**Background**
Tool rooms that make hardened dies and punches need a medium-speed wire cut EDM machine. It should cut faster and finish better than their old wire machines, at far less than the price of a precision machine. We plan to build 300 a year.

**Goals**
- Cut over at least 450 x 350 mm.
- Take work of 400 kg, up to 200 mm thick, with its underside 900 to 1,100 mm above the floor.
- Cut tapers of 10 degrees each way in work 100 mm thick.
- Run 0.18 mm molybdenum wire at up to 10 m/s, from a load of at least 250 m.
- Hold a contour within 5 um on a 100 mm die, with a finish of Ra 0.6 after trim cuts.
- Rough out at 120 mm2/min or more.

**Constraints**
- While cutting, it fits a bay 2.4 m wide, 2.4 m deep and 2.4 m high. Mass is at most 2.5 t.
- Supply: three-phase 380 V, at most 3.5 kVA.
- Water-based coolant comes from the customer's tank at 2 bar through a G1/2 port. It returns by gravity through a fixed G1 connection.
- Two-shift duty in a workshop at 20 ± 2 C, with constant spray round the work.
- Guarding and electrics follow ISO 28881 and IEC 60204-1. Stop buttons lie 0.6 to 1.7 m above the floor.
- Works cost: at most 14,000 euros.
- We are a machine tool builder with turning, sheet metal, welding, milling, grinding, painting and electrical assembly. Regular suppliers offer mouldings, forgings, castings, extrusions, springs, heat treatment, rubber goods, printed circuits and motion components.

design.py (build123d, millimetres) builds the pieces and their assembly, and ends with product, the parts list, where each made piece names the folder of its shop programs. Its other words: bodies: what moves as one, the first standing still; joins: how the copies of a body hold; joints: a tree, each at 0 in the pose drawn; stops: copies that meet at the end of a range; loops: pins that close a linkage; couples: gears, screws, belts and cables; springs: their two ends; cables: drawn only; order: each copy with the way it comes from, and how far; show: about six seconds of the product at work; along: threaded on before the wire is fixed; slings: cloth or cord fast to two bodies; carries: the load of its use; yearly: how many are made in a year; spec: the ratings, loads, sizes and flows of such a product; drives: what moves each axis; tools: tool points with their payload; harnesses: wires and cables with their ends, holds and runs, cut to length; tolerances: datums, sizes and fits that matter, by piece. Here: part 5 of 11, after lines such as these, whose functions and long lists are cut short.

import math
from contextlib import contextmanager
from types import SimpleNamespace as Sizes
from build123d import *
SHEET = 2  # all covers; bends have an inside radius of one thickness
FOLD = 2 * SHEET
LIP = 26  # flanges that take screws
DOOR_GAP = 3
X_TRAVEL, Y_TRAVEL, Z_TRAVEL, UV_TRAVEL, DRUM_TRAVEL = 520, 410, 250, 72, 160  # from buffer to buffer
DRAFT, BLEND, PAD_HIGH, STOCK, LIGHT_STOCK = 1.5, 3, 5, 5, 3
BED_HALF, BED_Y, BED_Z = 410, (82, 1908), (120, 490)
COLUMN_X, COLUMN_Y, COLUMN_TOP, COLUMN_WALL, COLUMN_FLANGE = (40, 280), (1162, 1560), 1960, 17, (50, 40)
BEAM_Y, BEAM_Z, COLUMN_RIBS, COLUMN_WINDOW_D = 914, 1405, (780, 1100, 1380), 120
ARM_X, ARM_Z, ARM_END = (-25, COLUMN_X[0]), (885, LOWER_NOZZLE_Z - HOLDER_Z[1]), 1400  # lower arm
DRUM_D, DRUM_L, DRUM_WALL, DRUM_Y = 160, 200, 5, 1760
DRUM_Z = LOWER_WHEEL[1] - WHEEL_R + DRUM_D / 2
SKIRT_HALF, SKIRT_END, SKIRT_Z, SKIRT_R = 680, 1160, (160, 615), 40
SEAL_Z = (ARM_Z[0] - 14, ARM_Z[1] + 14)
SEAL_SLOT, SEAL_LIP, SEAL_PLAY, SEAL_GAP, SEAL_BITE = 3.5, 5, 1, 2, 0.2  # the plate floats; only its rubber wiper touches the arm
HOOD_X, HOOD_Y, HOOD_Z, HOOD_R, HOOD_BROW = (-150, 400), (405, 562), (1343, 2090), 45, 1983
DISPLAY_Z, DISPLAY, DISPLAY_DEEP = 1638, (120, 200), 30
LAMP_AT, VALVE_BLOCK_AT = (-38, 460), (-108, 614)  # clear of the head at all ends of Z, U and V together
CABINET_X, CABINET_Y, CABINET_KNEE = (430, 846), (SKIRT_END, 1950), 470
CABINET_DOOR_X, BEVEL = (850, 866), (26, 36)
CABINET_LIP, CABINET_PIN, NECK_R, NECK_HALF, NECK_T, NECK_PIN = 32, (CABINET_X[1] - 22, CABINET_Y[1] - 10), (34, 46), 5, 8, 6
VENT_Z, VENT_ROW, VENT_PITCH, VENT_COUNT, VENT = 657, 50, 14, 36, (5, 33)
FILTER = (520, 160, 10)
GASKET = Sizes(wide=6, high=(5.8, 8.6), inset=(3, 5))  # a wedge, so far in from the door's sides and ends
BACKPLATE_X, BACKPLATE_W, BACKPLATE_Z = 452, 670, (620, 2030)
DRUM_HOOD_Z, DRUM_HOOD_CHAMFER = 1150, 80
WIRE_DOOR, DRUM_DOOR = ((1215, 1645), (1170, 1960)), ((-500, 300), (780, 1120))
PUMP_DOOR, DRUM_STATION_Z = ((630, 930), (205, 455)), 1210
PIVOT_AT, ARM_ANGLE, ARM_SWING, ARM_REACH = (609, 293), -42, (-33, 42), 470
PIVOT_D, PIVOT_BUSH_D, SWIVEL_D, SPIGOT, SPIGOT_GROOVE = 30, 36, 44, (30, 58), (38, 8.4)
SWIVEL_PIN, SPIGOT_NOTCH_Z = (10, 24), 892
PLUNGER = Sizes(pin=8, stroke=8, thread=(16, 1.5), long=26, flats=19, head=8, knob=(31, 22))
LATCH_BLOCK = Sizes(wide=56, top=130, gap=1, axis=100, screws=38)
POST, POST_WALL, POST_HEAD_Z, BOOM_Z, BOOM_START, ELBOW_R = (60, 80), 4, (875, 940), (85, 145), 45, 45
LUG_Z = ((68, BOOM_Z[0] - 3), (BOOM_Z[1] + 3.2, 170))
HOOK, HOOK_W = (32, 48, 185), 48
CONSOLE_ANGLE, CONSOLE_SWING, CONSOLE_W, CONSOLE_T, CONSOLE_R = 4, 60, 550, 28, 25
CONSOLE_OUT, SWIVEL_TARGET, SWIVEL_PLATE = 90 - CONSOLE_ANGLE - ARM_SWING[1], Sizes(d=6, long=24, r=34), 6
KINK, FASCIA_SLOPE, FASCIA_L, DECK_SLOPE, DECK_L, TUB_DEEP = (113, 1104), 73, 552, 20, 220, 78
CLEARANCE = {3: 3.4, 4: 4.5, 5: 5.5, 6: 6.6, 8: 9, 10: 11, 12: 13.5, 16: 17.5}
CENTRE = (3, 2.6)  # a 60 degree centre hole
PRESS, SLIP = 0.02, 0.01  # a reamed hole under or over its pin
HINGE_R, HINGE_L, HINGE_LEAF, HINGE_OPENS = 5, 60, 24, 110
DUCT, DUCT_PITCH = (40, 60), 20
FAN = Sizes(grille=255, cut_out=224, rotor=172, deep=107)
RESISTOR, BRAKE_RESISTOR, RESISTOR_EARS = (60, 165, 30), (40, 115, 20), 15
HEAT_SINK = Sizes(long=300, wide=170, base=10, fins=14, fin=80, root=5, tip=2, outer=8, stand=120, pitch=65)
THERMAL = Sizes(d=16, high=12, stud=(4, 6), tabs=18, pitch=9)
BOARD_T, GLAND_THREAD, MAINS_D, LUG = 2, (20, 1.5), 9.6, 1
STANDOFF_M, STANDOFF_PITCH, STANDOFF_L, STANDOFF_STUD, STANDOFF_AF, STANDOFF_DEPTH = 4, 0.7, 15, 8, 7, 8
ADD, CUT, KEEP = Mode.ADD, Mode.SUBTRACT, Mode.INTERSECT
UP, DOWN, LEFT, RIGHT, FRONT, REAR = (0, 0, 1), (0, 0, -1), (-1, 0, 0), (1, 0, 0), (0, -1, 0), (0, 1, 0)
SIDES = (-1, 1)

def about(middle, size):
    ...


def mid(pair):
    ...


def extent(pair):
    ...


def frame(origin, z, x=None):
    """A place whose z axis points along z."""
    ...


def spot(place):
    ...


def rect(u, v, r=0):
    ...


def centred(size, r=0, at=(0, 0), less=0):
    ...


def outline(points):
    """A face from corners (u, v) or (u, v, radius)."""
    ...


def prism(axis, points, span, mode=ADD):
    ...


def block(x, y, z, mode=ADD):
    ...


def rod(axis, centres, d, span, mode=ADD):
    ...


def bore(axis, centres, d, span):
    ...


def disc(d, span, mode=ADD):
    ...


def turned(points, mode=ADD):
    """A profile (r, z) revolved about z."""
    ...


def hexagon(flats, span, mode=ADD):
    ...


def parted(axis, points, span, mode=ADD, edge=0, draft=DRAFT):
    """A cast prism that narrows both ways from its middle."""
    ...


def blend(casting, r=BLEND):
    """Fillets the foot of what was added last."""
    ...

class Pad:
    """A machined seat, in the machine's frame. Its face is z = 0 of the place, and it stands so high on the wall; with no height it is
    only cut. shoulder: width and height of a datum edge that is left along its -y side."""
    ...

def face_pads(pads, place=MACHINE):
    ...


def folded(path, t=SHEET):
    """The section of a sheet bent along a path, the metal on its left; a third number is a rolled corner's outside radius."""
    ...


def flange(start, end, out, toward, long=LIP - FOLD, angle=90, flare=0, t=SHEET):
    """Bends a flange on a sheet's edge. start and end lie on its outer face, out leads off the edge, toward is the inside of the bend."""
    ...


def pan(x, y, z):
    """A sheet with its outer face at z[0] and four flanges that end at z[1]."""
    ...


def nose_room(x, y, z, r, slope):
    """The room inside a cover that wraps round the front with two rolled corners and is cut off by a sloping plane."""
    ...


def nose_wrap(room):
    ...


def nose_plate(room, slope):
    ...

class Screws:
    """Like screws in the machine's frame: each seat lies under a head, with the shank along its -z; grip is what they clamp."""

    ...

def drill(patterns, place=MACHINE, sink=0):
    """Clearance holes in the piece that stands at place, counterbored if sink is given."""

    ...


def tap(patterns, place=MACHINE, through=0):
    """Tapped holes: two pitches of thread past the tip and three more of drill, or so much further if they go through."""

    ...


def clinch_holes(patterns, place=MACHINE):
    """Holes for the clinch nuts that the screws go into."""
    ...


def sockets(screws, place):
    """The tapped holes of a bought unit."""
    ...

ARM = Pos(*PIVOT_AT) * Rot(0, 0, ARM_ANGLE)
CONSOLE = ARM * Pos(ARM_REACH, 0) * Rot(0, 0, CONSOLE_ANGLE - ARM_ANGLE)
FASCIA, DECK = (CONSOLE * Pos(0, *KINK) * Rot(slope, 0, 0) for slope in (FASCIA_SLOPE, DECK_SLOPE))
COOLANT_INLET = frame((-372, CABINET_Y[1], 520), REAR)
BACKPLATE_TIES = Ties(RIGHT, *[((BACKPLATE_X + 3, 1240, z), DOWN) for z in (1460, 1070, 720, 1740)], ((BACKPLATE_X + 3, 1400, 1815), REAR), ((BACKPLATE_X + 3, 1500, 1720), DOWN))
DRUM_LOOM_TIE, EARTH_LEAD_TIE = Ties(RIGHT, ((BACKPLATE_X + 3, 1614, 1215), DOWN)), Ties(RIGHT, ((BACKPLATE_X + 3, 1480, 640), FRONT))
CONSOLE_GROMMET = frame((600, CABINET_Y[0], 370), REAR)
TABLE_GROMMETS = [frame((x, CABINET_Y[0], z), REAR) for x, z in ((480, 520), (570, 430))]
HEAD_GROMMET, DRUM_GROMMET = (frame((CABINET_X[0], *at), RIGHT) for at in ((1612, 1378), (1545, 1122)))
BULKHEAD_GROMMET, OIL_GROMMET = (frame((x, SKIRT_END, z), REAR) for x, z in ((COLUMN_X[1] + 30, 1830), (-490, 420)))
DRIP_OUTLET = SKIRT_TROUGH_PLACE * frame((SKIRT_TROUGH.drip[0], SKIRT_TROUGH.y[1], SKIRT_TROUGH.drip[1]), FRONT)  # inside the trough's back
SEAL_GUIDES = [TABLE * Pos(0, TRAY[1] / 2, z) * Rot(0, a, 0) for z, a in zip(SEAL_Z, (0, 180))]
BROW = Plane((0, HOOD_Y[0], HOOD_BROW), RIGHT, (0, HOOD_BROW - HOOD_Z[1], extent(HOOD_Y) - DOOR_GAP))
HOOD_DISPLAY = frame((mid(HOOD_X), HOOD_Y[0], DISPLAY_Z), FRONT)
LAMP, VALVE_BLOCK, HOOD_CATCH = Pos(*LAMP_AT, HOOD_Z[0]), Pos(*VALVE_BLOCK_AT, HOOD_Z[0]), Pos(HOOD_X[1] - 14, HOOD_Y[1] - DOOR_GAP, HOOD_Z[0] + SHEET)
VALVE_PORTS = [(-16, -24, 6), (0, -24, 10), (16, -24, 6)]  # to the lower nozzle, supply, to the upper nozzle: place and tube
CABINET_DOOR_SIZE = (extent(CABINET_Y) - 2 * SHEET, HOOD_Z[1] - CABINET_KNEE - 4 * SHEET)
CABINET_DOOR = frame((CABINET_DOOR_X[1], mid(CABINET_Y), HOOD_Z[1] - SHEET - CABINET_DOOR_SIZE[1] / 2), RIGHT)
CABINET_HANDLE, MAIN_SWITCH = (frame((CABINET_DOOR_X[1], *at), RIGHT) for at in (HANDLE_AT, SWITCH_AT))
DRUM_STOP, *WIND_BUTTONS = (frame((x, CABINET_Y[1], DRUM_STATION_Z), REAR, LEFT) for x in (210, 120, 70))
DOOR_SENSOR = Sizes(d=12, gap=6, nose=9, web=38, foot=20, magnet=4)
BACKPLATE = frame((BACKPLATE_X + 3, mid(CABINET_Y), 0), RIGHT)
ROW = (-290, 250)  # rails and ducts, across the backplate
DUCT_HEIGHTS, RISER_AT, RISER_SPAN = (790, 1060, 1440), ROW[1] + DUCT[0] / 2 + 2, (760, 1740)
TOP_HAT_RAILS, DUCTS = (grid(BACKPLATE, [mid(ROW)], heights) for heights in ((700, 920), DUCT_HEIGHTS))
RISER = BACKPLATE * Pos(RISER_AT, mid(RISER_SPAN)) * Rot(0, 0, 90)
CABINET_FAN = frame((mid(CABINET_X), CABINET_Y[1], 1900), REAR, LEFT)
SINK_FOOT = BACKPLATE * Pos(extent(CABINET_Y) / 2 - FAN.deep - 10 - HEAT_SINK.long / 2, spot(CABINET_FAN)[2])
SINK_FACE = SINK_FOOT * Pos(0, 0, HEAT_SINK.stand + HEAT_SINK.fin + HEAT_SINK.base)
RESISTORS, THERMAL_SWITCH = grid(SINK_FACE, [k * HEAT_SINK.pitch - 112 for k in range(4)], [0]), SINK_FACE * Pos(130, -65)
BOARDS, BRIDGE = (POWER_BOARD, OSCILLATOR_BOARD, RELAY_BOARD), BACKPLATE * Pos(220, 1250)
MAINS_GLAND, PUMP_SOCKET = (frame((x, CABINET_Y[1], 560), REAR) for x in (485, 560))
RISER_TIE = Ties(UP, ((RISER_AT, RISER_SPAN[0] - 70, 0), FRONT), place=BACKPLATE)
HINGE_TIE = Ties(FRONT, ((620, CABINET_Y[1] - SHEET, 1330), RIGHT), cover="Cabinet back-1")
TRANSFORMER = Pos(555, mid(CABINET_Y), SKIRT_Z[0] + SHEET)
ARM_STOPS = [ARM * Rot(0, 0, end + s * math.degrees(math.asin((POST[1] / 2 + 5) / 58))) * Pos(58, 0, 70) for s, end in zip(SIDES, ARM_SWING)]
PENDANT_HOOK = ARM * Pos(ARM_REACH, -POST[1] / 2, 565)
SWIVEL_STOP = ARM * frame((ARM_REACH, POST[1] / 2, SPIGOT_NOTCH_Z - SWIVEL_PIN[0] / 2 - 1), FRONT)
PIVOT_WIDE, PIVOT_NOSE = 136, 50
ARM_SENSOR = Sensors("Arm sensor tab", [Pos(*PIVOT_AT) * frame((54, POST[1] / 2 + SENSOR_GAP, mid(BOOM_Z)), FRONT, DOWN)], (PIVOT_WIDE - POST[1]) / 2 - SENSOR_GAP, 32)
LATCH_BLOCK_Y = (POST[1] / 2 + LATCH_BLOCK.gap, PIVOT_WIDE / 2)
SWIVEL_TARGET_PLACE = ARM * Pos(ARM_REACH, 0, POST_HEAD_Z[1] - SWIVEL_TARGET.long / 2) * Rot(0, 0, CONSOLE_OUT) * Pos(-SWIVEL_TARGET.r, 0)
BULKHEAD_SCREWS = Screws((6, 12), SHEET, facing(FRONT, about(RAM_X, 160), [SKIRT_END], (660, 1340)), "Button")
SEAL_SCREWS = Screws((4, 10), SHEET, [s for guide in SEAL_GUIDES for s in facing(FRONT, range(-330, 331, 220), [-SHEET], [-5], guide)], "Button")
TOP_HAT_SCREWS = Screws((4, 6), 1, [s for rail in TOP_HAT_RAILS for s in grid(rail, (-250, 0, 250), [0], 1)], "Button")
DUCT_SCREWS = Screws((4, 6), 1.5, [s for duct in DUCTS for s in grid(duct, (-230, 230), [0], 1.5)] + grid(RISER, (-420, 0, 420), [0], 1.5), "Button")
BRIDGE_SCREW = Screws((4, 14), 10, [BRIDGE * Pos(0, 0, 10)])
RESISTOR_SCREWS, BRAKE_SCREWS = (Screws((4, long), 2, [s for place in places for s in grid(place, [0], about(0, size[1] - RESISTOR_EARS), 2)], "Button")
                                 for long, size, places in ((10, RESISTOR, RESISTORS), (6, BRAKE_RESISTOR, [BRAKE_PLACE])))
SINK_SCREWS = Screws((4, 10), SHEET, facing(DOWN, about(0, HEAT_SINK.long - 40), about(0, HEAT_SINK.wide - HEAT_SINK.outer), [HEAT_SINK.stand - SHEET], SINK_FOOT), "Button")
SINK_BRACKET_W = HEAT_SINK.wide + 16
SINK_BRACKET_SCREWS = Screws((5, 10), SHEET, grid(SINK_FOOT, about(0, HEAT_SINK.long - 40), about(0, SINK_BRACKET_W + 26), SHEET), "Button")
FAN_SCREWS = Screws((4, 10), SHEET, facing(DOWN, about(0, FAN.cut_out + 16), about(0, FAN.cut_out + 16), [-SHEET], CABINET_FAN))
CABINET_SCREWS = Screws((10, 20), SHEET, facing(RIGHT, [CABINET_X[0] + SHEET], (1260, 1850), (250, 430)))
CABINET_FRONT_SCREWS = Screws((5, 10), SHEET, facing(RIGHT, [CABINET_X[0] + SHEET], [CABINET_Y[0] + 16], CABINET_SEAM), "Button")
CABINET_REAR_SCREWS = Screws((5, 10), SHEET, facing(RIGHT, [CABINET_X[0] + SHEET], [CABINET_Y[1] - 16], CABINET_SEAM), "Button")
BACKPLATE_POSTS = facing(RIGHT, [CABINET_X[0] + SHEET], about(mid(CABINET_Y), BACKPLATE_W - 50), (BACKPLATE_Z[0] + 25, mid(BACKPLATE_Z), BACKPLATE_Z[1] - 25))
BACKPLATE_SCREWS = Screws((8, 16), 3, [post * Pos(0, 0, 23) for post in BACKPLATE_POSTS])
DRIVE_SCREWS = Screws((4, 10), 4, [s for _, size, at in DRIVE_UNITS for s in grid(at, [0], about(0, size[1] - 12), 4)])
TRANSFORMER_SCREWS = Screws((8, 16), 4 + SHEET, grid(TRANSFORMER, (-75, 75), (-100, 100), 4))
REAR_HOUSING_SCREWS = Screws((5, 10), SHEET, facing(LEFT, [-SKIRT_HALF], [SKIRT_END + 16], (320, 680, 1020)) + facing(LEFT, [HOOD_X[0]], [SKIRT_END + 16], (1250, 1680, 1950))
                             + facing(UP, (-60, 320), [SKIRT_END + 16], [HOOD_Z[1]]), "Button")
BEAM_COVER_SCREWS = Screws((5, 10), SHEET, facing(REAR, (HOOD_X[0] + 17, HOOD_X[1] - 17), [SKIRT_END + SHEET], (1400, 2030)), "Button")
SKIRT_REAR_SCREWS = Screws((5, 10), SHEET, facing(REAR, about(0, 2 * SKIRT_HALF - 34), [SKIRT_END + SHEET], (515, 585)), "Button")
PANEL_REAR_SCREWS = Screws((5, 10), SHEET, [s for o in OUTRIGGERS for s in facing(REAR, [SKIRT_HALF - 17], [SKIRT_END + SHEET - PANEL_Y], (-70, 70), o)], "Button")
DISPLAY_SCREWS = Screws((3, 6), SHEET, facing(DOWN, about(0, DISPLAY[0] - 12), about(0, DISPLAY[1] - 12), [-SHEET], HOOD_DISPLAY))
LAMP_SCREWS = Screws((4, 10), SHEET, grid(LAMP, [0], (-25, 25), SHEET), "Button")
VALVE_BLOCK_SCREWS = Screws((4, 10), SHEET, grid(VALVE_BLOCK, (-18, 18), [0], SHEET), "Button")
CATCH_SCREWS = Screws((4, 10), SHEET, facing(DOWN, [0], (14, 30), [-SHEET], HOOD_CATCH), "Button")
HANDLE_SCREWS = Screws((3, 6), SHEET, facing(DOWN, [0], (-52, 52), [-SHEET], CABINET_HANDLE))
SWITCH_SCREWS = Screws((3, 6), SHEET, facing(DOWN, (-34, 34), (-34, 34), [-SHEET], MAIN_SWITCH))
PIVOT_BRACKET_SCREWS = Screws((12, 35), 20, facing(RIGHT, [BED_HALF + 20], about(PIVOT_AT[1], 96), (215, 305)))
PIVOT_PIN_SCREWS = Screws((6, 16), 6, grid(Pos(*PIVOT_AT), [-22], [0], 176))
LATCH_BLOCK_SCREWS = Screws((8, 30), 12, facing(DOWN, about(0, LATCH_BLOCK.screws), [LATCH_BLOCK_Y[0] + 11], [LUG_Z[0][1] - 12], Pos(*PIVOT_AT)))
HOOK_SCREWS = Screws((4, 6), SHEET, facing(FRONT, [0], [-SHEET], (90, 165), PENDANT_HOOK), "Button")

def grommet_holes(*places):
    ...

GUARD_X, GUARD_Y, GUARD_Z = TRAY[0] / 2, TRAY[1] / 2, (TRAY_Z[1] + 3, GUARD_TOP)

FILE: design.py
def make_shoulder_screw():
    with BuildPart() as screw:
        turned([(0, -10), (3, -10), (3, 0), (4, 0), (4, 8), (6.5, 8), (6.5, 13.5), (0, 13.5)])
        hexagon(4, (10, 13.5), CUT)
    return screw.part


SEAL_PLATE_Y = about(GUARD_Y + SEAL_SLOT / 2, SHEET)


def make_seal_plate():  # it slides along the guard's rear wall and shuts the slot round the lower arm
    with BuildPart() as plate:
        prism("Y", centred((2 * X_TRAVEL + extent(ARM_X) + 20, extent(SEAL_Z) - SEAL_PLAY), 3, (mid(ARM_X), mid(ARM_Z))), SEAL_PLATE_Y)
        prism("Y", centred((extent(ARM_X), extent(ARM_Z)), SEAL_GAP, (mid(ARM_X), mid(ARM_Z)), -SEAL_GAP), SEAL_PLATE_Y, CUT)
    return plate.part


def make_arm_wiper():
    y, at = (SEAL_PLATE_Y[1], SEAL_PLATE_Y[1] + 3), (mid(ARM_X), mid(ARM_Z))
    with BuildPart() as wiper:
        prism("Y", centred((extent(ARM_X) + 40, extent(SEAL_Z) - 2 * (SEAL_LIP + SEAL_PLAY)), 3, at), y)
        prism("Y", centred((extent(ARM_X), extent(ARM_Z)), 0, at, SEAL_BITE), y, CUT)
    return wiper.part


SEAL_GUIDE, SEAL_GUIDE_L = [(0, -10), (10, -10), (10, SEAL_LIP), (SEAL_SLOT, SEAL_LIP), (SEAL_SLOT, 0), (0, 0)], 760


def make_seal_guide():
    with BuildPart() as guide:
        prism("X", SEAL_GUIDE, about(0, SEAL_GUIDE_L))
        tap(SEAL_SCREWS, SEAL_GUIDES[0], through=3)
    return guide.part


# ================================================================ door fittings
def make_fixed_leaf():
    """A weld-on butt hinge with a stop: the pin along y, the leaves' backs HINGE_R under it."""
    with BuildPart() as leaf:
        block((-HINGE_LEAF, -HINGE_R - 0.3), about(0, HINGE_L), (-HINGE_R, 2.5 - HINGE_R))
        for side in SIDES:
            span = (side * HINGE_L / 6, side * HINGE_L / 2)
            rod("Y", [(0, 0)], 2 * HINGE_R - 0.2, span)
            block((-HINGE_LEAF, -1), span, (-HINGE_R, 2.5 - HINGE_R))
        block((-13, 0), about(0, HINGE_L / 3), (-HINGE_R, 0), CUT)
        rod("Y", [(0, 0)], 5, about(0, HINGE_L))
    return leaf.part


def make_door_leaf():
    span = about(0, HINGE_L / 3 - 0.2)
    with BuildPart() as stop:  # it lands on the wall
        prism("Y", [(-11, -HINGE_R), (-7, -HINGE_R), (-3, -3), (-3, 2), (-11, -1)], span)
    with BuildPart() as leaf:
        block((HINGE_R + 0.3, HINGE_LEAF), about(0, HINGE_L), (-HINGE_R, 2.5 - HINGE_R))
        rod("Y", [(0, 0)], 2 * HINGE_R - 0.2, span)
        block((1, HINGE_LEAF), span, (-HINGE_R, 2.5 - HINGE_R))
        with Locations(Rot(0, HINGE_OPENS, 0)):
            add(stop.part)
        bore("Y", [(0, 0)], 5.1, span)
    return leaf.part


def make_swan_neck():
    """The cabinet door's hidden hinge arm: it reaches round the cabinet's flange, which ends its swing."""
    door = CABINET_DOOR_X[1] - SHEET - CABINET_PIN[0]
    inner, outer = NECK_R
    with BuildPart() as neck:
        prism("Z", [(0, NECK_HALF), (-outer, NECK_HALF), (-outer, -outer, outer), (door - 12, -outer, 5), (door, -outer - 12), (door, -inner),
                    (-inner, -inner, inner - 8), (-inner, -NECK_HALF, 2), (0, -NECK_HALF)], about(0, NECK_T))
        disc(14, about(0, NECK_T))
        disc(NECK_PIN + 3 * SLIP, about(0, NECK_T), CUT)
    return neck.part


def make_hinge_lug():
    with BuildPart() as lug:
        prism("Z", [(-22, 8), (-8, -14, 5), (20, -14), (20, 5), (17, 8)], (0, 4))
        disc(NECK_PIN - PRESS, (0, 4), CUT)
    return lug.part


def make_door_sensor_bracket():
    web, wall = -DOOR_SENSOR.web, DOOR_SENSOR.nose + DOOR_SENSOR.gap
    with BuildPart() as bracket:
        prism("X", folded([(11, 0), (web + SHEET, 0), (web + SHEET, wall), (web - DOOR_SENSOR.foot, wall)]), (-12, 12))
        disc(DOOR_SENSOR.d + 0.5, (-SHEET, 0), CUT)
    return bracket.part


def make_door_magnet():
    with BuildPart() as magnet:
        disc(DOOR_SENSOR.d, (-DOOR_SENSOR.magnet, 0))
    return magnet.part


def make_lock_barrel():
    with BuildPart() as barrel:
        turned([(5.05, -14), (9.5, -14), (9.5, 0), (14, 0), (14, 2), (12, 4), (5.05, 4)])
    return barrel.part


def make_lock_cam(behind):
    """The plug of a quarter-turn lock, with a tongue that reaches so far behind the door's face."""
    with BuildPart() as cam:
        disc(10, (-15, 4))
        prism("Y", [(-8, -14.1), (20, -14.1), (28, -behind), (46, -behind), (46, -behind - 4), (28, -behind - 4), (20, -18.1), (-8, -18.1)], (-9, 9))
        prism("X", [(2, -behind), (-9, -behind), (-9, -behind - 3)], (28, 46), CUT)  # ramps on the leading edge and the tip draw the door in
        prism("Y", [(37, -behind), (46, -behind), (46, -behind - 3)], (-9, 9), CUT)
        block((-0.75, 0.75), (-3.5, 3.5), (-2, 4), CUT)
    return cam.part


# ================================================================ hood and rear housing
def hood_room():
    return nose_room(HOOD_X, (HOOD_Y[0], HOOD_Y[1] - DOOR_GAP), (HOOD_Z[0], HOOD_Z[1] + 10), HOOD_R, BROW)


def make_hood_door():
    with BuildPart() as door:
        nose_wrap(hood_room())
        with Locations(HOOD_DISPLAY):
            block(about(0, DISPLAY[0] - 23), about(0, DISPLAY[1] - 23), (-SHEET, 0), CUT)
        drill(DISPLAY_SCREWS)
    return door.part


def make_hood_cap():
    with BuildPart() as cap:
        nose_plate(hood_room(), BROW)
    return cap.part


def make_hood_floor():
    left, right, front, rear, r = HOOD_X[0] + SHEET, HOOD_X[1] - SHEET, HOOD_Y[0] + SHEET, HOOD_Y[1] - DOOR_GAP - FOLD, HOOD_R - SHEET
    with BuildPart() as floor:
        prism("Z", [(left, rear), (left, front, r), (right, front, r), (right, rear), (right - 24, rear), (right - 24, front + 45, 20),
                    (LAMP_AT[0] + 38, front + 45, 20), (LAMP_AT[0] + 38, LAMP_AT[1] + 38, 20), (left + 16, LAMP_AT[1] + 38, 20), (left + 16, rear)], (HOOD_Z[0], HOOD_Z[0] + SHEET))
        flange((right - 24, rear, HOOD_Z[0]), (right, rear, HOOD_Z[0]), REAR, UP, 16)  # the catch holds this
        drill(LAMP_SCREWS)
        bore("Z", [LAMP_AT], 16, (HOOD_Z[0], HOOD_Z[0] + SHEET))
    return floor.part


def make_beam_cover():
    (left, right), (low, top), end = HOOD_X, HOOD_Z, SKIRT_END - FOLD
    with BuildPart() as cover:
        prism("Y", folded([(right - LIP, top), (left, top), (left, low), (left + 16, low)]), (HOOD_Y[1], end))  # the welded seam lies on top
        block((left + 16, VALVE_BLOCK_AT[0] + 30), (HOOD_Y[1], VALVE_BLOCK_AT[1] + 12), (low, low + SHEET))
        flange((left, end, low + 30), (left, end, top - 30), REAR, RIGHT)
        clinch_holes(BEAM_COVER_SCREWS)
        drill(VALVE_BLOCK_SCREWS)
        prism("Z", centred((50, 20), 4, (VALVE_BLOCK_AT[0], VALVE_BLOCK_AT[1] + VALVE_PORTS[0][1])), (low, low + SHEET), CUT)
    return cover.part


def make_beam_cover_side():
    right, (low, top), end = HOOD_X[1], HOOD_Z, SKIRT_END - FOLD
    with BuildPart() as side:
        prism("Y", folded([(right - LIP, low), (right, low), (right, top), (right - LIP, top)]), (HOOD_Y[1], end))
        flange((right, end, low + 30), (right, end, top - 30), REAR, LEFT)
        clinch_holes(BEAM_COVER_SCREWS)
        drill(CATCH_SCREWS)
    return side.part


def make_hood_catch():
    with BuildPart() as catch:
        block((-8, 8), (0, 40), (0, 16))
        sockets(CATCH_SCREWS, HOOD_CATCH)
    return catch.part


def make_bezel(size, glass, deep, screws, place):
    """A panel instrument's case: the bezel on z = 0, with the recess for its glass."""
    with BuildPart() as case:
        prism("Z", centred(size, 3), (0, 6))
        chamfer(case.edges().group_by(Axis.Z)[-1], 1)
        prism("Z", centred(size, 4, less=12), (-deep, 0))
        prism("Z", centred(glass, less=-1.2), (5, 6), CUT)
        sockets(screws, place)
    return case.part


def make_glass(size):
    with BuildPart() as glass:
        prism("Z", centred(size), (5, 5.8))
    return glass.part


DISPLAY_FACE, DISPLAY_WINDOW, DISPLAY_KEYS = (86, 152), (66, 40), [(0, -18), *[(x, y) for x in (-20, 20) for y in (-3, -33)]]


def make_display_face():
    with BuildPart() as face:
        prism("Z", centred(DISPLAY_FACE), (5, 6.5))
        prism("Z", centred(DISPLAY_WINDOW, 0, (0, 42)), (5, 6.5), CUT)
        rod("Z", DISPLAY_KEYS, 12, (6.5, 7.5))
        rod("Z", [(x, -58) for x in (-22, 0, 22)], 9, (6.5, 7.5))
    return face.part


def make_work_lamp():
    with BuildPart() as lamp:
        turned([(0, 0), (36, 0), (36, -6), (52, -6), (52, -14), (48, -14), (42, -66), (37, -66), (37, -62), (0, -62)])
        sockets(LAMP_SCREWS, LAMP)
    return lamp.part


def make_valve_block():
    with BuildPart() as valves:  # two needle valves for the nozzles
        prism("Z", rect((-24, 24), (-34, 10), 2), (-74, 0))
        for *at, tube in VALVE_PORTS:
            rod("Z", [at], tube + 6, (0, 18))
            bore("Z", [at], tube, (2, 18))
        rod("X", [(0, -22), (0, -52)], 8, (-34, 0))
        rod("X", [(0, -22), (0, -52)], 20, (-46, -34))
        sockets(VALVE_BLOCK_SCREWS, VALVE_BLOCK)
    return valves.part


def make_bulkhead():
    inset, y = SHEET + FOLD, SKIRT_END
    left, step, shroud, top, right, low = inset - SKIRT_HALF, DRUM_HOOD_Z - SHEET, HOOD_X[0] + inset, HOOD_Z[1] - inset, CABINET_X[0] - FOLD, BED_Z[1] + 2
    knee = step - DRUM_HOOD_CHAMFER
    with BuildPart() as wall:
        prism("Y", [(left, SKIRT_Z[0]), (-BED_HALF - 2, SKIRT_Z[0]), (-BED_HALF - 2, low), (right, low), (right, top), (shroud, top), (shroud, step),
                    (left + DRUM_HOOD_CHAMFER, step), (left, knee)], (y, y + SHEET))
        flange((left, y, SKIRT_Z[0] + 10), (left, y, knee), LEFT, REAR)
        flange((shroud, y, step + 10), (shroud, y, top), LEFT, REAR)
        flange((shroud, y, top), (right, y, top), UP, REAR)
        flange((right, y, low), (right, y, top), RIGHT, REAR)
        prism("Y", rect((-15, COLUMN_X[1] + 3), (BEAM_Z - 23, COLUMN_TOP + 3), 3), (y, y + SHEET), CUT)  # beam and upper wire
        prism("Y", centred((extent(ARM_X), extent(ARM_Z)), 3, (mid(ARM_X), mid(ARM_Z)), -3), (y, y + SHEET), CUT)
        grommet_holes(BULKHEAD_GROMMET, OIL_GROMMET)
        bore("Y", [spot(DRIP_OUTLET)[::2]], 24, (y, y + SHEET))  # the tail of the trough's union reaches in here
        drill((BULKHEAD_SCREWS, BEAM_COVER_SCREWS, SKIRT_REAR_SCREWS, PANEL_REAR_SCREWS))
        clinch_holes((REAR_HOUSING_SCREWS, CABINET_FRONT_SCREWS))
    return wall.part


def make_column_shroud():
    with BuildPart() as shroud:
        prism("Y", folded([(CABINET_X[0] - FOLD, HOOD_Z[1]), (HOOD_X[0], HOOD_Z[1]), (HOOD_X[0], DRUM_HOOD_Z)]), (SKIRT_END, CABINET_Y[1] - SHEET))
        flange(*[(CABINET_X[0] - FOLD, y, HOOD_Z[1]) for y in (CABINET_Y[0] + 30, CABINET_Y[1] - 30)], RIGHT, DOWN)
        prism("X", rect(*WIRE_DOOR, 3), (HOOD_X[0], HOOD_X[0] + SHEET), CUT)
        drill(REAR_HOUSING_SCREWS)
    return shroud.part


DRUM_HOOD_EDGE = [(DRUM_HOOD_CHAMFER - SKIRT_HALF, DRUM_HOOD_Z, FOLD), (-SKIRT_HALF, DRUM_HOOD_Z - DRUM_HOOD_CHAMFER, FOLD), (-SKIRT_HALF, SKIRT_Z[0], FOLD)]


def make_drum_hood():
    with BuildPart() as hood:
        prism("Y", folded([(HOOD_X[0] + SHEET, DRUM_HOOD_Z), *DRUM_HOOD_EDGE[:2], (-SKIRT_HALF, SKIRT_Z[0] + FOLD)]), (SKIRT_END, CABINET_Y[1] - SHEET))
        flange(*[(-SKIRT_HALF, y, SKIRT_Z[0] + FOLD) for y in (SKIRT_END + FOLD, CABINET_Y[1] - SHEET)], DOWN, RIGHT)
        with Locations(frame((-SKIRT_HALF, DRUM_Y, DRUM_Z - 20), LEFT, FRONT)):
            vents(14)  # air for the drum motor
        drill(REAR_HOUSING_SCREWS)
    return hood.part


def make_rear_wall():
    right, y = CABINET_X[0] - FOLD, (CABINET_Y[1] - SHEET, CABINET_Y[1])
    with BuildPart() as wall:
        prism("Y", [(right, SKIRT_Z[0]), (right, HOOD_Z[1]), (HOOD_X[0], HOOD_Z[1], FOLD), (HOOD_X[0], DRUM_HOOD_Z), *DRUM_HOOD_EDGE], y)
        flange((right, y[1], SKIRT_Z[0]), (right, y[1], HOOD_Z[1] - FOLD), RIGHT, FRONT)
        prism("Y", rect(*DRUM_DOOR, 3), y, CUT)
        clinch_holes(CABINET_REAR_SCREWS)
        with Locations(COOLANT_INLET, DRUM_STOP):
            disc(22.5, (-SHEET, 0), CUT)
        with Locations(*WIND_BUTTONS):
            disc(12.2, (-SHEET, 0), CUT)
    return wall.part


def service_door(opening):
    """A flush door hinged on its -x edge; the flange is notched where the lock's tongue, the stop and the sensor's bracket pass."""
    wide, high = (extent(span) - 2 * DOOR_GAP for span in opening)
    pan(about(0, wide), about(0, high), (0, -18))
    block((wide / 2 - FOLD, wide), (-95, 95), (-18, 0), CUT)
    bore("Z", [(wide / 2 - 30, 0)], 19.2, (-SHEET, 0))


def make_wire_door():
    with BuildPart() as door:
        service_door(WIRE_DOOR)
    return door.part


def make_drum_door():
    with BuildPart() as door:
        service_door(DRUM_DOOR)
    return door.part


def make_pump_door():
    with BuildPart() as door:
        service_door(PUMP_DOOR)
    return door.part


def make_door_stop():
    with BuildPart() as stop:
        prism("Z", centred((44, 30), 3), (-2 * SHEET, -SHEET))
    return stop.part


# ================================================================ cabinet
CABINET_EDGE = [(CABINET_X[1], HOOD_Z[1], FOLD), (CABINET_X[0], HOOD_Z[1], FOLD), (CABINET_X[0], SKIRT_Z[0], FOLD), (SKIRT_HALF, SKIRT_Z[0], FOLD), (CABINET_X[1], CABINET_KNEE)]


def vents(count):
    slot = Solid.extrude(outline(centred(VENT, VENT[0] / 2)), (0, 0, -SHEET))
    with GridLocations(VENT_PITCH, VENT_ROW, count, 3):
        add(slot, mode=CUT)


def make_cabinet_shell():
    with BuildPart() as shell:
        prism("Y", folded([(CABINET_X[1], HOOD_Z[1] - 20), *CABINET_EDGE, (CABINET_X[1], CABINET_KNEE + LIP)]), (CABINET_Y[0] + SHEET, CABINET_Y[1] - SHEET))
        drill((CABINET_SCREWS, CABINET_FRONT_SCREWS, CABINET_REAR_SCREWS, TRANSFORMER_SCREWS))
        with Locations(*BACKPLATE_POSTS):
            disc(14, (-SHEET, 0), CUT)
        grommet_holes(HEAD_GROMMET, DRUM_GROMMET)
    return shell.part


def cabinet_end(y, toward):
    x, z, span = CABINET_X[1] - FOLD, (CABINET_KNEE + LIP + SHEET, HOOD_Z[1] - 22), (y, y + toward[1] * SHEET)
    prism("Y", CABINET_EDGE, span)
    block((x, CABINET_X[1]), span, (z[0] - SHEET, z[1] + SHEET), CUT)
    flange((x, y, z[0]), (x, y, z[1]), RIGHT, toward, CABINET_LIP - FOLD)


def make_cabinet_front():
    with BuildPart() as end:
        cabinet_end(CABINET_Y[0], REAR)
        drill((SKIRT_REAR_SCREWS, PANEL_REAR_SCREWS))
        grommet_holes(*TABLE_GROMMETS, CONSOLE_GROMMET)
    return end.part


def make_cabinet_back():
    with BuildPart() as end:
        cabinet_end(CABINET_Y[1], FRONT)
        with Locations(CABINET_FAN):
            block(about(0, FAN.cut_out + 0.5), about(0, FAN.cut_out + 0.5), (-SHEET, 0), CUT)
        drill(FAN_SCREWS)
        with Locations(MAINS_GLAND, PUMP_SOCKET):
            disc(GLAND_THREAD[0] + 0.3, (-SHEET, 0), CUT)
    return end.part


BEVEL_ANGLES = [math.degrees(math.atan2(extent(CABINET_DOOR_X), run)) for run in BEVEL]


def make_cabinet_door():
    setback = [FOLD * math.tan(math.radians(angle / 2)) for angle in BEVEL_ANGLES]
    corners = [(x, y, 0) for x, y, _ in centred([size - 2 * (run + back) for size, run, back in zip(CABINET_DOOR_SIZE, BEVEL, setback)])]
    with BuildPart() as door:
        prism("Z", corners, (-SHEET, 0))
        for start, end, out, k in zip(corners, corners[1:] + corners[:1], (FRONT, RIGHT, REAR, LEFT), (1, 0, 1, 0)):
            flange(start, end, out, DOWN, math.hypot(BEVEL[k], extent(CABINET_DOOR_X)) - setback[k], BEVEL_ANGLES[k], BEVEL[1 - k] - 1)  # mitred bevels
        with Locations((0, VENT_Z - spot(CABINET_DOOR)[2])):
            vents(VENT_COUNT)
        for place, d, screws in ((CABINET_HANDLE, 19.2, HANDLE_SCREWS), (MAIN_SWITCH, 62, SWITCH_SCREWS)):
            with Locations(CABINET_DOOR.inverse() * place):
                disc(d, (-SHEET, 0), CUT)
            drill(screws, CABINET_DOOR)
    return door.part


def make_filter_pocket():  # open at the top
    wide, high, deep = FILTER
    x, low, z = wide / 2 + 1 + SHEET - FOLD, FOLD - SHEET - high / 2, deep + 2 + SHEET
    corners = [(-x, high / 2, z), (-x, low, z), (x, low, z), (x, high / 2, z)]
    with BuildPart() as pocket:
        prism("Z", [corner[:2] for corner in corners], (z - SHEET, z))
        for middle in (-168, 0, 168):
            prism("Z", centred((156, 130), 5, (middle, 0)), (z - SHEET, z), CUT)
        for start, end, out in zip(corners, corners[1:], (LEFT, FRONT, RIGHT)):
            flange(start, end, out, DOWN, z - FOLD)
    return pocket.part


def make_filter_mat():
    with BuildPart() as mat:
        prism("Z", centred(FILTER[:2]), (0, FILTER[2]))
    return mat.part


def make_cabinet_gasket():  # on the lips of the opening, where the door's bevels squeeze it by a quarter
    seat, size = CABINET_X[1] - CABINET_DOOR_X[1], [side - 2 * inset for side, inset in zip(CABINET_DOOR_SIZE, GASKET.inset)]
    low, high = (seat + z for z in GASKET.high)
    with BuildPart() as gasket:
        prism("Z", centred(size), (seat, low))
        loft([Pos(0, 0, z) * outline(centred(size, less=less)) for z, less in ((low, 0), (high, GASKET.wide))], ruled=True)
        prism("Z", centred(size, less=GASKET.wide), (seat, high), CUT)
    return gasket.part


def make_cabinet_handle():
    with BuildPart() as handle:
        prism("Z", centred((32, 130), 4), (0, 7))
        prism("Z", rect((-11, 11), (-46, -9), 2), (2, 7), CUT)  # finger recess
        prism("Z", rect((-10, 10), (9, 58), 2), (7, 9))
        disc(19, (-14, 0))
        disc(10.1, (-14, 7), CUT)
        sockets(HANDLE_SCREWS, CABINET_HANDLE)
    return handle.part


def make_main_switch():
    with BuildPart() as switch:
        prism("Z", centred((80, 82), 4), (0, 5))
        disc(60, (-70, 0))
        disc(8.1, (-20, 5), CUT)
        sockets(SWITCH_SCREWS, MAIN_SWITCH)
    return switch.part


def make_main_switch_knob():
    with BuildPart() as knob:
        turned([(0, -19.9), (4, -19.9), (4, 5.1), (22, 5.1), (21, 9), (0, 9)])
        prism("Z", centred((56, 12), 4), (7, 20))
    return knob.part

def make_backplate():
    with BuildPart() as plate:
        prism("Z", rect(about(0, BACKPLATE_W), BACKPLATE_Z, 5), (-3, 0))
        drill(BACKPLATE_SCREWS, BACKPLATE)
        tap((DRIVE_SCREWS, TOP_HAT_SCREWS, DUCT_SCREWS, BRAKE_SCREWS, SINK_BRACKET_SCREWS, BRIDGE_SCREW, BACKPLATE_TIES.screws, RISER_TIE.screws, DRUM_LOOM_TIE.screws, EARTH_LEAD_TIE.screws,
             *[board.standoffs for board in BOARDS]), BACKPLATE)
        bore("Z", [spot(BACKPLATE.inverse() * place)[:2] for place in (HEAD_GROMMET, DRUM_GROMMET)], 50, (-3, 0))
    return plate.part


def make_backplate_post():  # tapped M8
    high = BACKPLATE_X - CABINET_X[0] - SHEET
    with BuildPart() as post:
        turned([(4, -SHEET), (6.95, -SHEET), (6.95, 0), (15, 0), (15, high), (4, high)])
    return post.part


def terminal(size, k, column=0):
    """The mouth of a unit's lower (-1), middle or upper socket."""
    return Pos(10 + DUCT_PITCH * column - size[0] / 2, k * round(size[1] / 4.2), size[2])


def make_drive_unit(size):
    wide, high, deep, columns = size
    with BuildPart() as unit:
        block(about(0, wide), about(0, high), (0, 4))
        block(about(0, wide), about(0, high - 24), (4, deep - 12))
        with Locations(*[terminal(size, k, column) for k in (-1, 0, 1) for column in range(columns)]):
            block((-7, 7), (-15.5, 15.5), (-12, 0))
        bore("Z", [(0, y) for y in about(0, high - 12)], 5, (0, 4))
    return unit.part


def make_top_hat_rail():  # 35 x 7.5
    half = [(13.5, 0), (13.5, 6.5), (17.5, 6.5), (17.5, 7.5), (12.5, 7.5), (12.5, 1)]
    with BuildPart() as rail:
        prism("X", half + [(-u, v) for u, v in half[::-1]], about(0, extent(ROW)))
        drill(TOP_HAT_SCREWS, TOP_HAT_RAILS[0])
    return rail.part


def make_rail_device(size):
    wide, high, deep, front, shoulders = size
    x = about(0, wide)
    with BuildPart() as device:
        block(x, about(0, high), (-5.5, shoulders))
        block(x, about(0, front), (0, deep))
        block(x, about(0, 32), (-5.5, 0), CUT)
        block(x, about(0, 35.2), (-1.2, 0), CUT)
        for y in about(0, high):
            block(about(0, wide * 0.7), about(y, 8), about(shoulders * 0.55, 8), CUT)  # wire entries
    return device.part


def slotted_duct(long, place):
    wide, high = DUCT
    block(about(0, long), about(0, wide), (0, high))
    block(about(0, long), about(0, wide - 3), (1.5, high), CUT)
    for y in about(0, wide):
        block(about(0, long), about(y, 1.2), (high - 6, high - 3), CUT)  # the lid snaps in here
    with GridLocations(DUCT_PITCH, 0, long // DUCT_PITCH - 1, 1):
        block((-4.5, 4.5), about(0, wide), (12, high), CUT)
    drill(DUCT_SCREWS, place)


def make_wiring_duct():
    with BuildPart() as duct:
        slotted_duct(extent(ROW), DUCTS[0])
    return duct.part


def make_upright_duct():  # its fingers are broken out where the others join it, and for the door's wires
    with BuildPart() as duct:
        slotted_duct(extent(RISER_SPAN), RISER)
        for height, side in (*[(height, 1) for height in DUCT_HEIGHTS], (spot(HINGE_TIE.places[0])[2], -1)):
            block(about(DUCT_PITCH * round((height - mid(RISER_SPAN)) / DUCT_PITCH), 3 * DUCT_PITCH), (0, side * DUCT[0]), (12, DUCT[1]), CUT)
    return duct.part


def make_duct_lid(long):
    half, high = DUCT[0] / 2, DUCT[1]
    side = [(half + 1.2, high + 1.2), (half + 1.2, high - 5.5), (half, high - 5.5), (half - 0.5, high - 3.1), (half + 0.1, high - 3.1), (half + 0.1, high)]
    with BuildPart() as lid:
        prism("X", side + [(-u, v) for u, v in side[::-1]], about(0, long))
    return lid.part


def make_board(board):
    with BuildPart() as laminate:
        prism("Z", centred(board.size), (0, BOARD_T))
        bore("Z", board.holes, 4.3, (0, BOARD_T))
        if board.fuse:
            bore("Z", [board.fuse], 2.7, (0, BOARD_T))
    return laminate.part


def make_standoff():
    up, down = (Align.CENTER, Align.CENTER, Align.MIN), (Align.CENTER, Align.CENTER, Align.MAX)
    with BuildPart() as standoff:
        Cylinder(0.59 * STANDOFF_AF, STANDOFF_L, align=up)
        chamfer(standoff.edges().filter_by(GeomType.CIRCLE), 0.08 * STANDOFF_AF)  # turned ends, which cut the hexagon's corners
        with BuildSketch():
            RegularPolygon(STANDOFF_AF / 2, 6, major_radius=False, rotation=30)
        extrude(amount=STANDOFF_L, mode=Mode.INTERSECT)
        with Locations((0, 0, STANDOFF_L)):
            Cylinder(STANDOFF_M / 2, STANDOFF_DEPTH, align=down, mode=Mode.SUBTRACT)  # female thread, at its major diameter
        Cylinder(STANDOFF_M / 2 - 0.65 * STANDOFF_PITCH, 1.5 * STANDOFF_PITCH, align=down)  # undercut
        with Locations((0, 0, -1.5 * STANDOFF_PITCH)):
            Cylinder(STANDOFF_M / 2, STANDOFF_STUD - 1.5 * STANDOFF_PITCH, align=down)  # stud
        chamfer(standoff.edges().group_by(Axis.Z)[0], 0.6 * STANDOFF_PITCH)
    return standoff.part


def make_resistor(size):
    wide, long, high = size
    with BuildPart() as resistor:
        block(about(0, wide / 2), about(0, long), (0, 2))
        prism("Y", [(-wide / 2, 0), (wide / 2, 0), (wide / 2 - 8, high, 3), (8 - wide / 2, high, 3)], about(0, long - 36))
        bore("Z", [(0, y) for y in about(0, long - RESISTOR_EARS)], CLEARANCE[4], (0, 2))
    return resistor.part


def heat_sink_section():
    s = HEAT_SINK
    half, root, tip = s.wide / 2, -s.base, -s.base - s.fin
    pitch = (s.wide - 2 * s.outer + s.tip) / (s.fins - 1)
    mouth, floor = (pitch - s.tip) / 2, (pitch - s.root) / 2
    gap = [(-mouth, tip, 0.8), (-floor, root, 3), (floor, root, 3), (mouth, tip, 0.8)]
    return [(-half, tip, 0.8), *[((k - (s.fins - 2) / 2) * pitch + u, v, r) for k in range(s.fins - 1) for u, v, r in gap], (half, tip, 0.8), (half, 0, 0.8), (-half, 0, 0.8)]


def make_heat_sink():  # the resistors lie on it in thermal paste
    with BuildPart() as sink:
        prism("X", heat_sink_section(), about(0, HEAT_SINK.long))
        tap((RESISTOR_SCREWS, SINK_SCREWS, Screws(THERMAL.stud, 0, [THERMAL_SWITCH])), SINK_FACE)
    return sink.part


def make_sink_bracket():  # it closes the fins to channels, and screens the backplate
    half, top = SINK_BRACKET_W / 2 - SHEET, HEAT_SINK.stand - SHEET
    side = [(half, top), (half, 0), (half + 23, 0)]
    with BuildPart() as bracket:
        prism("X", folded([(-u, v) for u, v in side[::-1]] + side), about(0, HEAT_SINK.long))
        drill((SINK_SCREWS, SINK_BRACKET_SCREWS), SINK_FOOT)
    return bracket.part


def make_thermal_switch():
    with BuildPart() as switch:
        disc(THERMAL.stud[0], (-THERMAL.stud[1], 0))
        hexagon(THERMAL.d + 1, (0, 4))
        disc(THERMAL.d, (4, THERMAL.high))
        for x in about(0, THERMAL.pitch):
            block(about(x, 6.3), (-THERMAL.tabs, 0), about(THERMAL.high - 2, 0.8))
    return switch.part


def make_bridge():
    with BuildPart() as bridge:
        prism("Z", centred((28.5, 28.5), 2), (0, 10))
        with Locations(*[(x, -10) for x in (-10, 0, 10)], *[(x, 10) for x in (-10, 10)]):
            block(about(0, 6.3), about(0, 0.8), (10, 22))
        drill(BRIDGE_SCREW, BRIDGE)
    return bridge.part


def make_cable_gland(bundle):  # drawn shut on its cable
    with BuildPart() as gland:
        disc(GLAND_THREAD[0], (-10, 0))
        turned([(0, 0), (10, 0), (10, 28, 4), (0, 28)])
        for span in ((0, 6), (10, 22)):
            hexagon(24, span)
        disc(bundle, (-10, 28), CUT)
    return gland.part


def make_round_socket(poles, contact):
    with BuildPart() as socket:
        turned([(0, -14), (GLAND_THREAD[0] / 2, -14), (GLAND_THREAD[0] / 2, 0), (13, 0), (13, 3), (10.5, 3), (10.5, 13), (8.5, 13), (8.5, 2), (0, 2)])
        with PolarLocations(4, poles):
            disc(contact, (-6, 2), CUT)
    return socket.part


def make_earth_stud():
    with BuildPart() as stud:
        turned([(0, 0), (9, 0), (9, 2), (3, 2), (3, 14), (0, 14)])
    return stud.part


def make_cabinet_fan():  # 870 W of losses warm its air by about 15 K
    with BuildPart() as fan:
        prism("Z", centred((FAN.grille, FAN.grille), 6), (0, 16))
        block(about(0, FAN.cut_out), about(0, FAN.cut_out), (-45, 0))
        block(about(0, FAN.rotor), about(0, FAN.rotor), (-FAN.deep, 0))
        disc(FAN.rotor - 5, (-FAN.deep, 6), CUT)
        with GridLocations(0, 14, 1, 15):
            block(about(0, FAN.cut_out - 10), (-3, 3), (4, 16), CUT)
        sockets(FAN_SCREWS, CABINET_FAN)
    return fan.part


def make_transformer():
    with BuildPart() as transformer:
        block((-40, 40), (-130, 130), (4, 225))
        for y in (-90, 0, 90):
            prism("Z", centred((130, 84), 18, (0, y)), (55, 175))
        for y in (-100, 100):
            block((-90, 90), about(y, 36), (0, 4))
        block((-15, 15), (-100, 100), (225, 250))  # terminals
        drill(TRANSFORMER_SCREWS, TRANSFORMER)
    return transformer.part


# ================================================================ console arm
ARM_OUTSIDE = [(BOOM_START, BOOM_Z[0]), (ARM_REACH + POST[0] / 2, BOOM_Z[0], ELBOW_R), (ARM_REACH + POST[0] / 2, POST_HEAD_Z[0])]
ARM_INSIDE = [(ARM_REACH - POST[0] / 2, POST_HEAD_Z[0]), (ARM_REACH - POST[0] / 2, BOOM_Z[1], 12), (BOOM_START, BOOM_Z[1])]


PIVOT_PADS = [Pad(frame((BED_HALF, PIVOT_AT[1], 245), LEFT), about(0, 150), about(0, 190), 0), Pad(Pos(*PIVOT_AT, LUG_Z[1][1]), (-34, PIVOT_NOSE + 8), about(0, 150), 0)]
LUG_ROOT, LUG_FACE = 549, 574


def pivot_bracket_casting():
    (x, y), back, low, top = PIVOT_AT, BED_HALF - LIGHT_STOCK - 1, LUG_Z[0][0], LUG_Z[1][1] + LIGHT_STOCK + 1
    jaws, throat = ((LUG_Z[0][1] + stock, LUG_Z[1][0] - stock) for stock in (LIGHT_STOCK + 1, -1))
    with BuildPart() as bracket:
        parted("Y", [(back, 160, 3), (526, 160, 8), (526, low, 8), (x + PIVOT_NOSE, low, 3), (x + PIVOT_NOSE, jaws[0], 3), (LUG_FACE + 9, jaws[0]), (LUG_FACE - 2, throat[0], 3),
                     (LUG_ROOT, throat[0], 6), (LUG_ROOT, throat[1], 6), (LUG_FACE - 2, throat[1], 3), (LUG_FACE + 9, jaws[1]), (x + PIVOT_NOSE, jaws[1], 3),
                     (x + PIVOT_NOSE, top, 3), (568, top, 8), (553, 185, 8), (BED_HALF + 23, 185, 8), (BED_HALF + 23, 330, 3), (back, 330, 3)], about(y, PIVOT_WIDE), draft=1)
        prism("Z", [(back - 5, y - PIVOT_WIDE / 2), (x + PIVOT_NOSE + 1, y - PIVOT_WIDE / 2, 25), (x + PIVOT_NOSE + 1, y + PIVOT_WIDE / 2, 25), (back - 5, y + PIVOT_WIDE / 2)], (0, 340), KEEP)
        nose = [(LUG_FACE + 3, 72), (LUG_FACE + 12, 36, 10), (x + 34, 34, 33)]  # the console's cables swing round the upper lug
        prism("Z", [*[(a, y - b, *r) for a, b, *r in nose], *[(a, y + b, *r) for a, b, *r in nose[::-1]], (x + PIVOT_NOSE + 8, y + 72), (x + PIVOT_NOSE + 8, y - 72)], (mid(BOOM_Z), 200), CUT)
        parted("Y", [(BED_HALF + 10, 175), (556, 175), (BED_HALF + 10, 324)], about(y, 18), edge=BLEND)  # rib
        blend(bracket, 2.5)
    return bracket.part


def make_pivot_bracket():
    with BuildPart() as bracket:
        add(pivot_bracket_casting())
        face_pads(PIVOT_PADS)
        block((LUG_FACE, PIVOT_AT[0] + PIVOT_NOSE + 8), about(PIVOT_AT[1], 150), (LUG_Z[0][1], LUG_Z[1][0]), CUT)
        bore("Z", [PIVOT_AT], PIVOT_D, (0, LUG_Z[1][1]))
        bore("Z", [spot(stop)[:2] for stop in ARM_STOPS], 10 - PRESS, LUG_Z[0])
        drill(PIVOT_BRACKET_SCREWS, sink=8)
        drill(LATCH_BLOCK_SCREWS, sink=3)
        tap(PIVOT_PIN_SCREWS)
    return bracket.part


def make_latch_block():  # it is tightened with the arm on its stop and the plunger home
    with BuildPart() as latch:
        block(about(0, LATCH_BLOCK.wide), LATCH_BLOCK_Y, (LUG_Z[0][1], LATCH_BLOCK.top))
        bore("Y", [(0, LATCH_BLOCK.axis)], PLUNGER.thread[0], LATCH_BLOCK_Y)
        tap((LATCH_BLOCK_SCREWS, ARM_SENSOR.screws), Pos(*PIVOT_AT))
    return latch.part


def make_plunger_body():
    with BuildPart() as body:
        disc(PLUNGER.thread[0], (-PLUNGER.long, 0))
        hexagon(PLUNGER.flats, (0, PLUNGER.head))
        disc(PLUNGER.pin + 0.02, (-PLUNGER.long, PLUNGER.head), CUT)
    return body.part


def make_plunger_pin():
    r, tip, foot, (knob, high) = PLUNGER.pin / 2 - 0.02, (POST[1] - PIVOT_WIDE) / 2 + 0.05, PLUNGER.head + PLUNGER.stroke, PLUNGER.knob
    with BuildPart() as pin:
        turned([(0, tip), (r - 0.8, tip), (r, tip + 0.8), (r, foot), (9, foot), (9, foot + high / 2), (knob / 2, foot + high / 2, 2), (knob / 2, foot + high, 5), (0, foot + high)])
    return pin.part


def make_pivot_pin():
    low, top, r = LUG_Z[0][0], LUG_Z[1][1], PIVOT_D / 2 - 0.02
    with BuildPart() as pin:
        turned([(0, low + CENTRE[1]), (CENTRE[0] / 2, low), (14, low), (r, low + 2), (r, top), (29, top), (29, top + 6), (0, top + 6)])
        drill(PIVOT_PIN_SCREWS, Pos(*PIVOT_AT))
    return pin.part


def make_pivot_bush():
    with BuildPart() as bush:
        turned([(15.02, -20), (18, -20), (18, 0), (23, 0), (23, 3), (15.02, 3)])
    return bush.part


def make_arm_hub():
    r = POST[1] / 2
    with BuildPart() as hub:
        prism("Z", [(BOOM_START, -r), (BOOM_START, r), (-r, r, r), (-r, -r, r)], BOOM_Z)
        disc(PIVOT_BUSH_D, BOOM_Z, CUT)
        bore("Y", [(0, LATCH_BLOCK.axis)], PLUNGER.pin, (r - PLUNGER.stroke - 2, r))  # the plunger drops in here when the arm is swung out
    return hub.part


def make_arm_cheek():
    with BuildPart() as cheek:
        prism("Y", [*ARM_OUTSIDE, ARM_INSIDE[0], (*ARM_INSIDE[1][:2], 12 - POST_WALL), ARM_INSIDE[2]], about(0, POST_WALL))
        tap(HOOK_SCREWS, ARM * Pos(0, (POST_WALL - POST[1]) / 2))
    return cheek.part


def make_arm_outer_strip():
    with BuildPart() as strip:
        prism("Y", folded(ARM_OUTSIDE, POST_WALL), about(0, POST[1] - 2 * POST_WALL))
    return strip.part


def make_arm_inner_strip():
    with BuildPart() as strip:
        prism("Y", folded(ARM_INSIDE, POST_WALL), about(0, POST[1] - 2 * POST_WALL))
        prism("Z", rect((BOOM_START - 15, BOOM_START + 55), (-24, 24), 10), BOOM_Z, CUT)  # the cables come out under the skirt
    return strip.part


def make_post_head():
    with BuildPart() as head:
        block(about(ARM_REACH, POST[0]), about(0, POST[1]), POST_HEAD_Z)
        bore("Z", [(ARM_REACH, 0)], SWIVEL_D, POST_HEAD_Z)
        bore("X", [(0, mid(POST_HEAD_Z))], 8, (ARM_REACH - POST[0] / 2, ARM_REACH))
        with Locations(ARM.inverse() * SWIVEL_STOP):
            disc(SWIVEL_PIN[0] - PRESS, (0, SWIVEL_PIN[1]), CUT)
        with Locations(ARM.inverse() * SWIVEL_TARGET_PLACE):
            disc(SWIVEL_TARGET.d - PRESS, (-2, SWIVEL_TARGET.long), CUT)
    return head.part


def make_clamp_knob():
    with BuildPart() as knob:
        turned([(0, 0), (4, 0), (4, 16), (8, 16), (8, 24), (16, 24, 2), (16, 36, 3), (0, 36)])
        with PolarLocations(18, 6):
            disc(9, (24, 36), CUT)
    return knob.part


def make_pendant_hook():
    reach, tip, back = HOOK
    with BuildPart() as hook:
        prism("X", folded([(-reach, tip), (-reach, 0), (0, 0), (0, back)]), about(0, HOOK_W))
        drill(HOOK_SCREWS, PENDANT_HOOK)
    return hook.part


# ================================================================ console
SPIGOT_SEAT = Plane(CONSOLE.inverse() * DECK).offset(-TUB_DEEP - SWIVEL_PLATE)


def spigot_notch():
    """Its flanks meet the stop pin at the ends of the console's swing."""
    apex, heading = Vector(-SWIVEL_PIN[0] / 2 / math.sin(math.radians(CONSOLE_SWING)), 0), 90 + ARM_ANGLE - CONSOLE_ANGLE + CONSOLE_SWING - CONSOLE_OUT
    corners = [apex, *[apex + Vector(2 * SWIVEL_D, 0).rotate(Axis.Z, side * CONSOLE_SWING) for side in SIDES]]
    return [tuple(corner.rotate(Axis.Z, heading))[:2] for corner in corners]


def make_swivel_spigot():
    (inside, outside), r, neck = (d / 2 for d in SPIGOT), SWIVEL_D / 2 - 0.03, SPIGOT_GROOVE[0] / 2
    end, (low, high) = POST_HEAD_Z[0] + 5, about(mid(POST_HEAD_Z), SPIGOT_GROOVE[1])
    with BuildPart() as spigot:  # the clamp knob's tip runs in the groove
        turned([(inside, end), (21, end), (r, end + 2), (r, low), (neck, low), (neck, high), (r, high), (r, POST_HEAD_Z[1]), (outside, POST_HEAD_Z[1]), (outside, 1000), (inside, 1000)])
        split(bisect_by=SPIGOT_SEAT, keep=Keep.BOTTOM)
        prism("Z", spigot_notch(), (end, SPIGOT_NOTCH_Z), CUT)
    return spigot.part


def cable_way():
    with Locations(DECK.inverse() * CONSOLE * Pos(0, 0, 978) * Rot(DECK_SLOPE, 0, 0)):
        disc(30, (-10, 10), CUT)
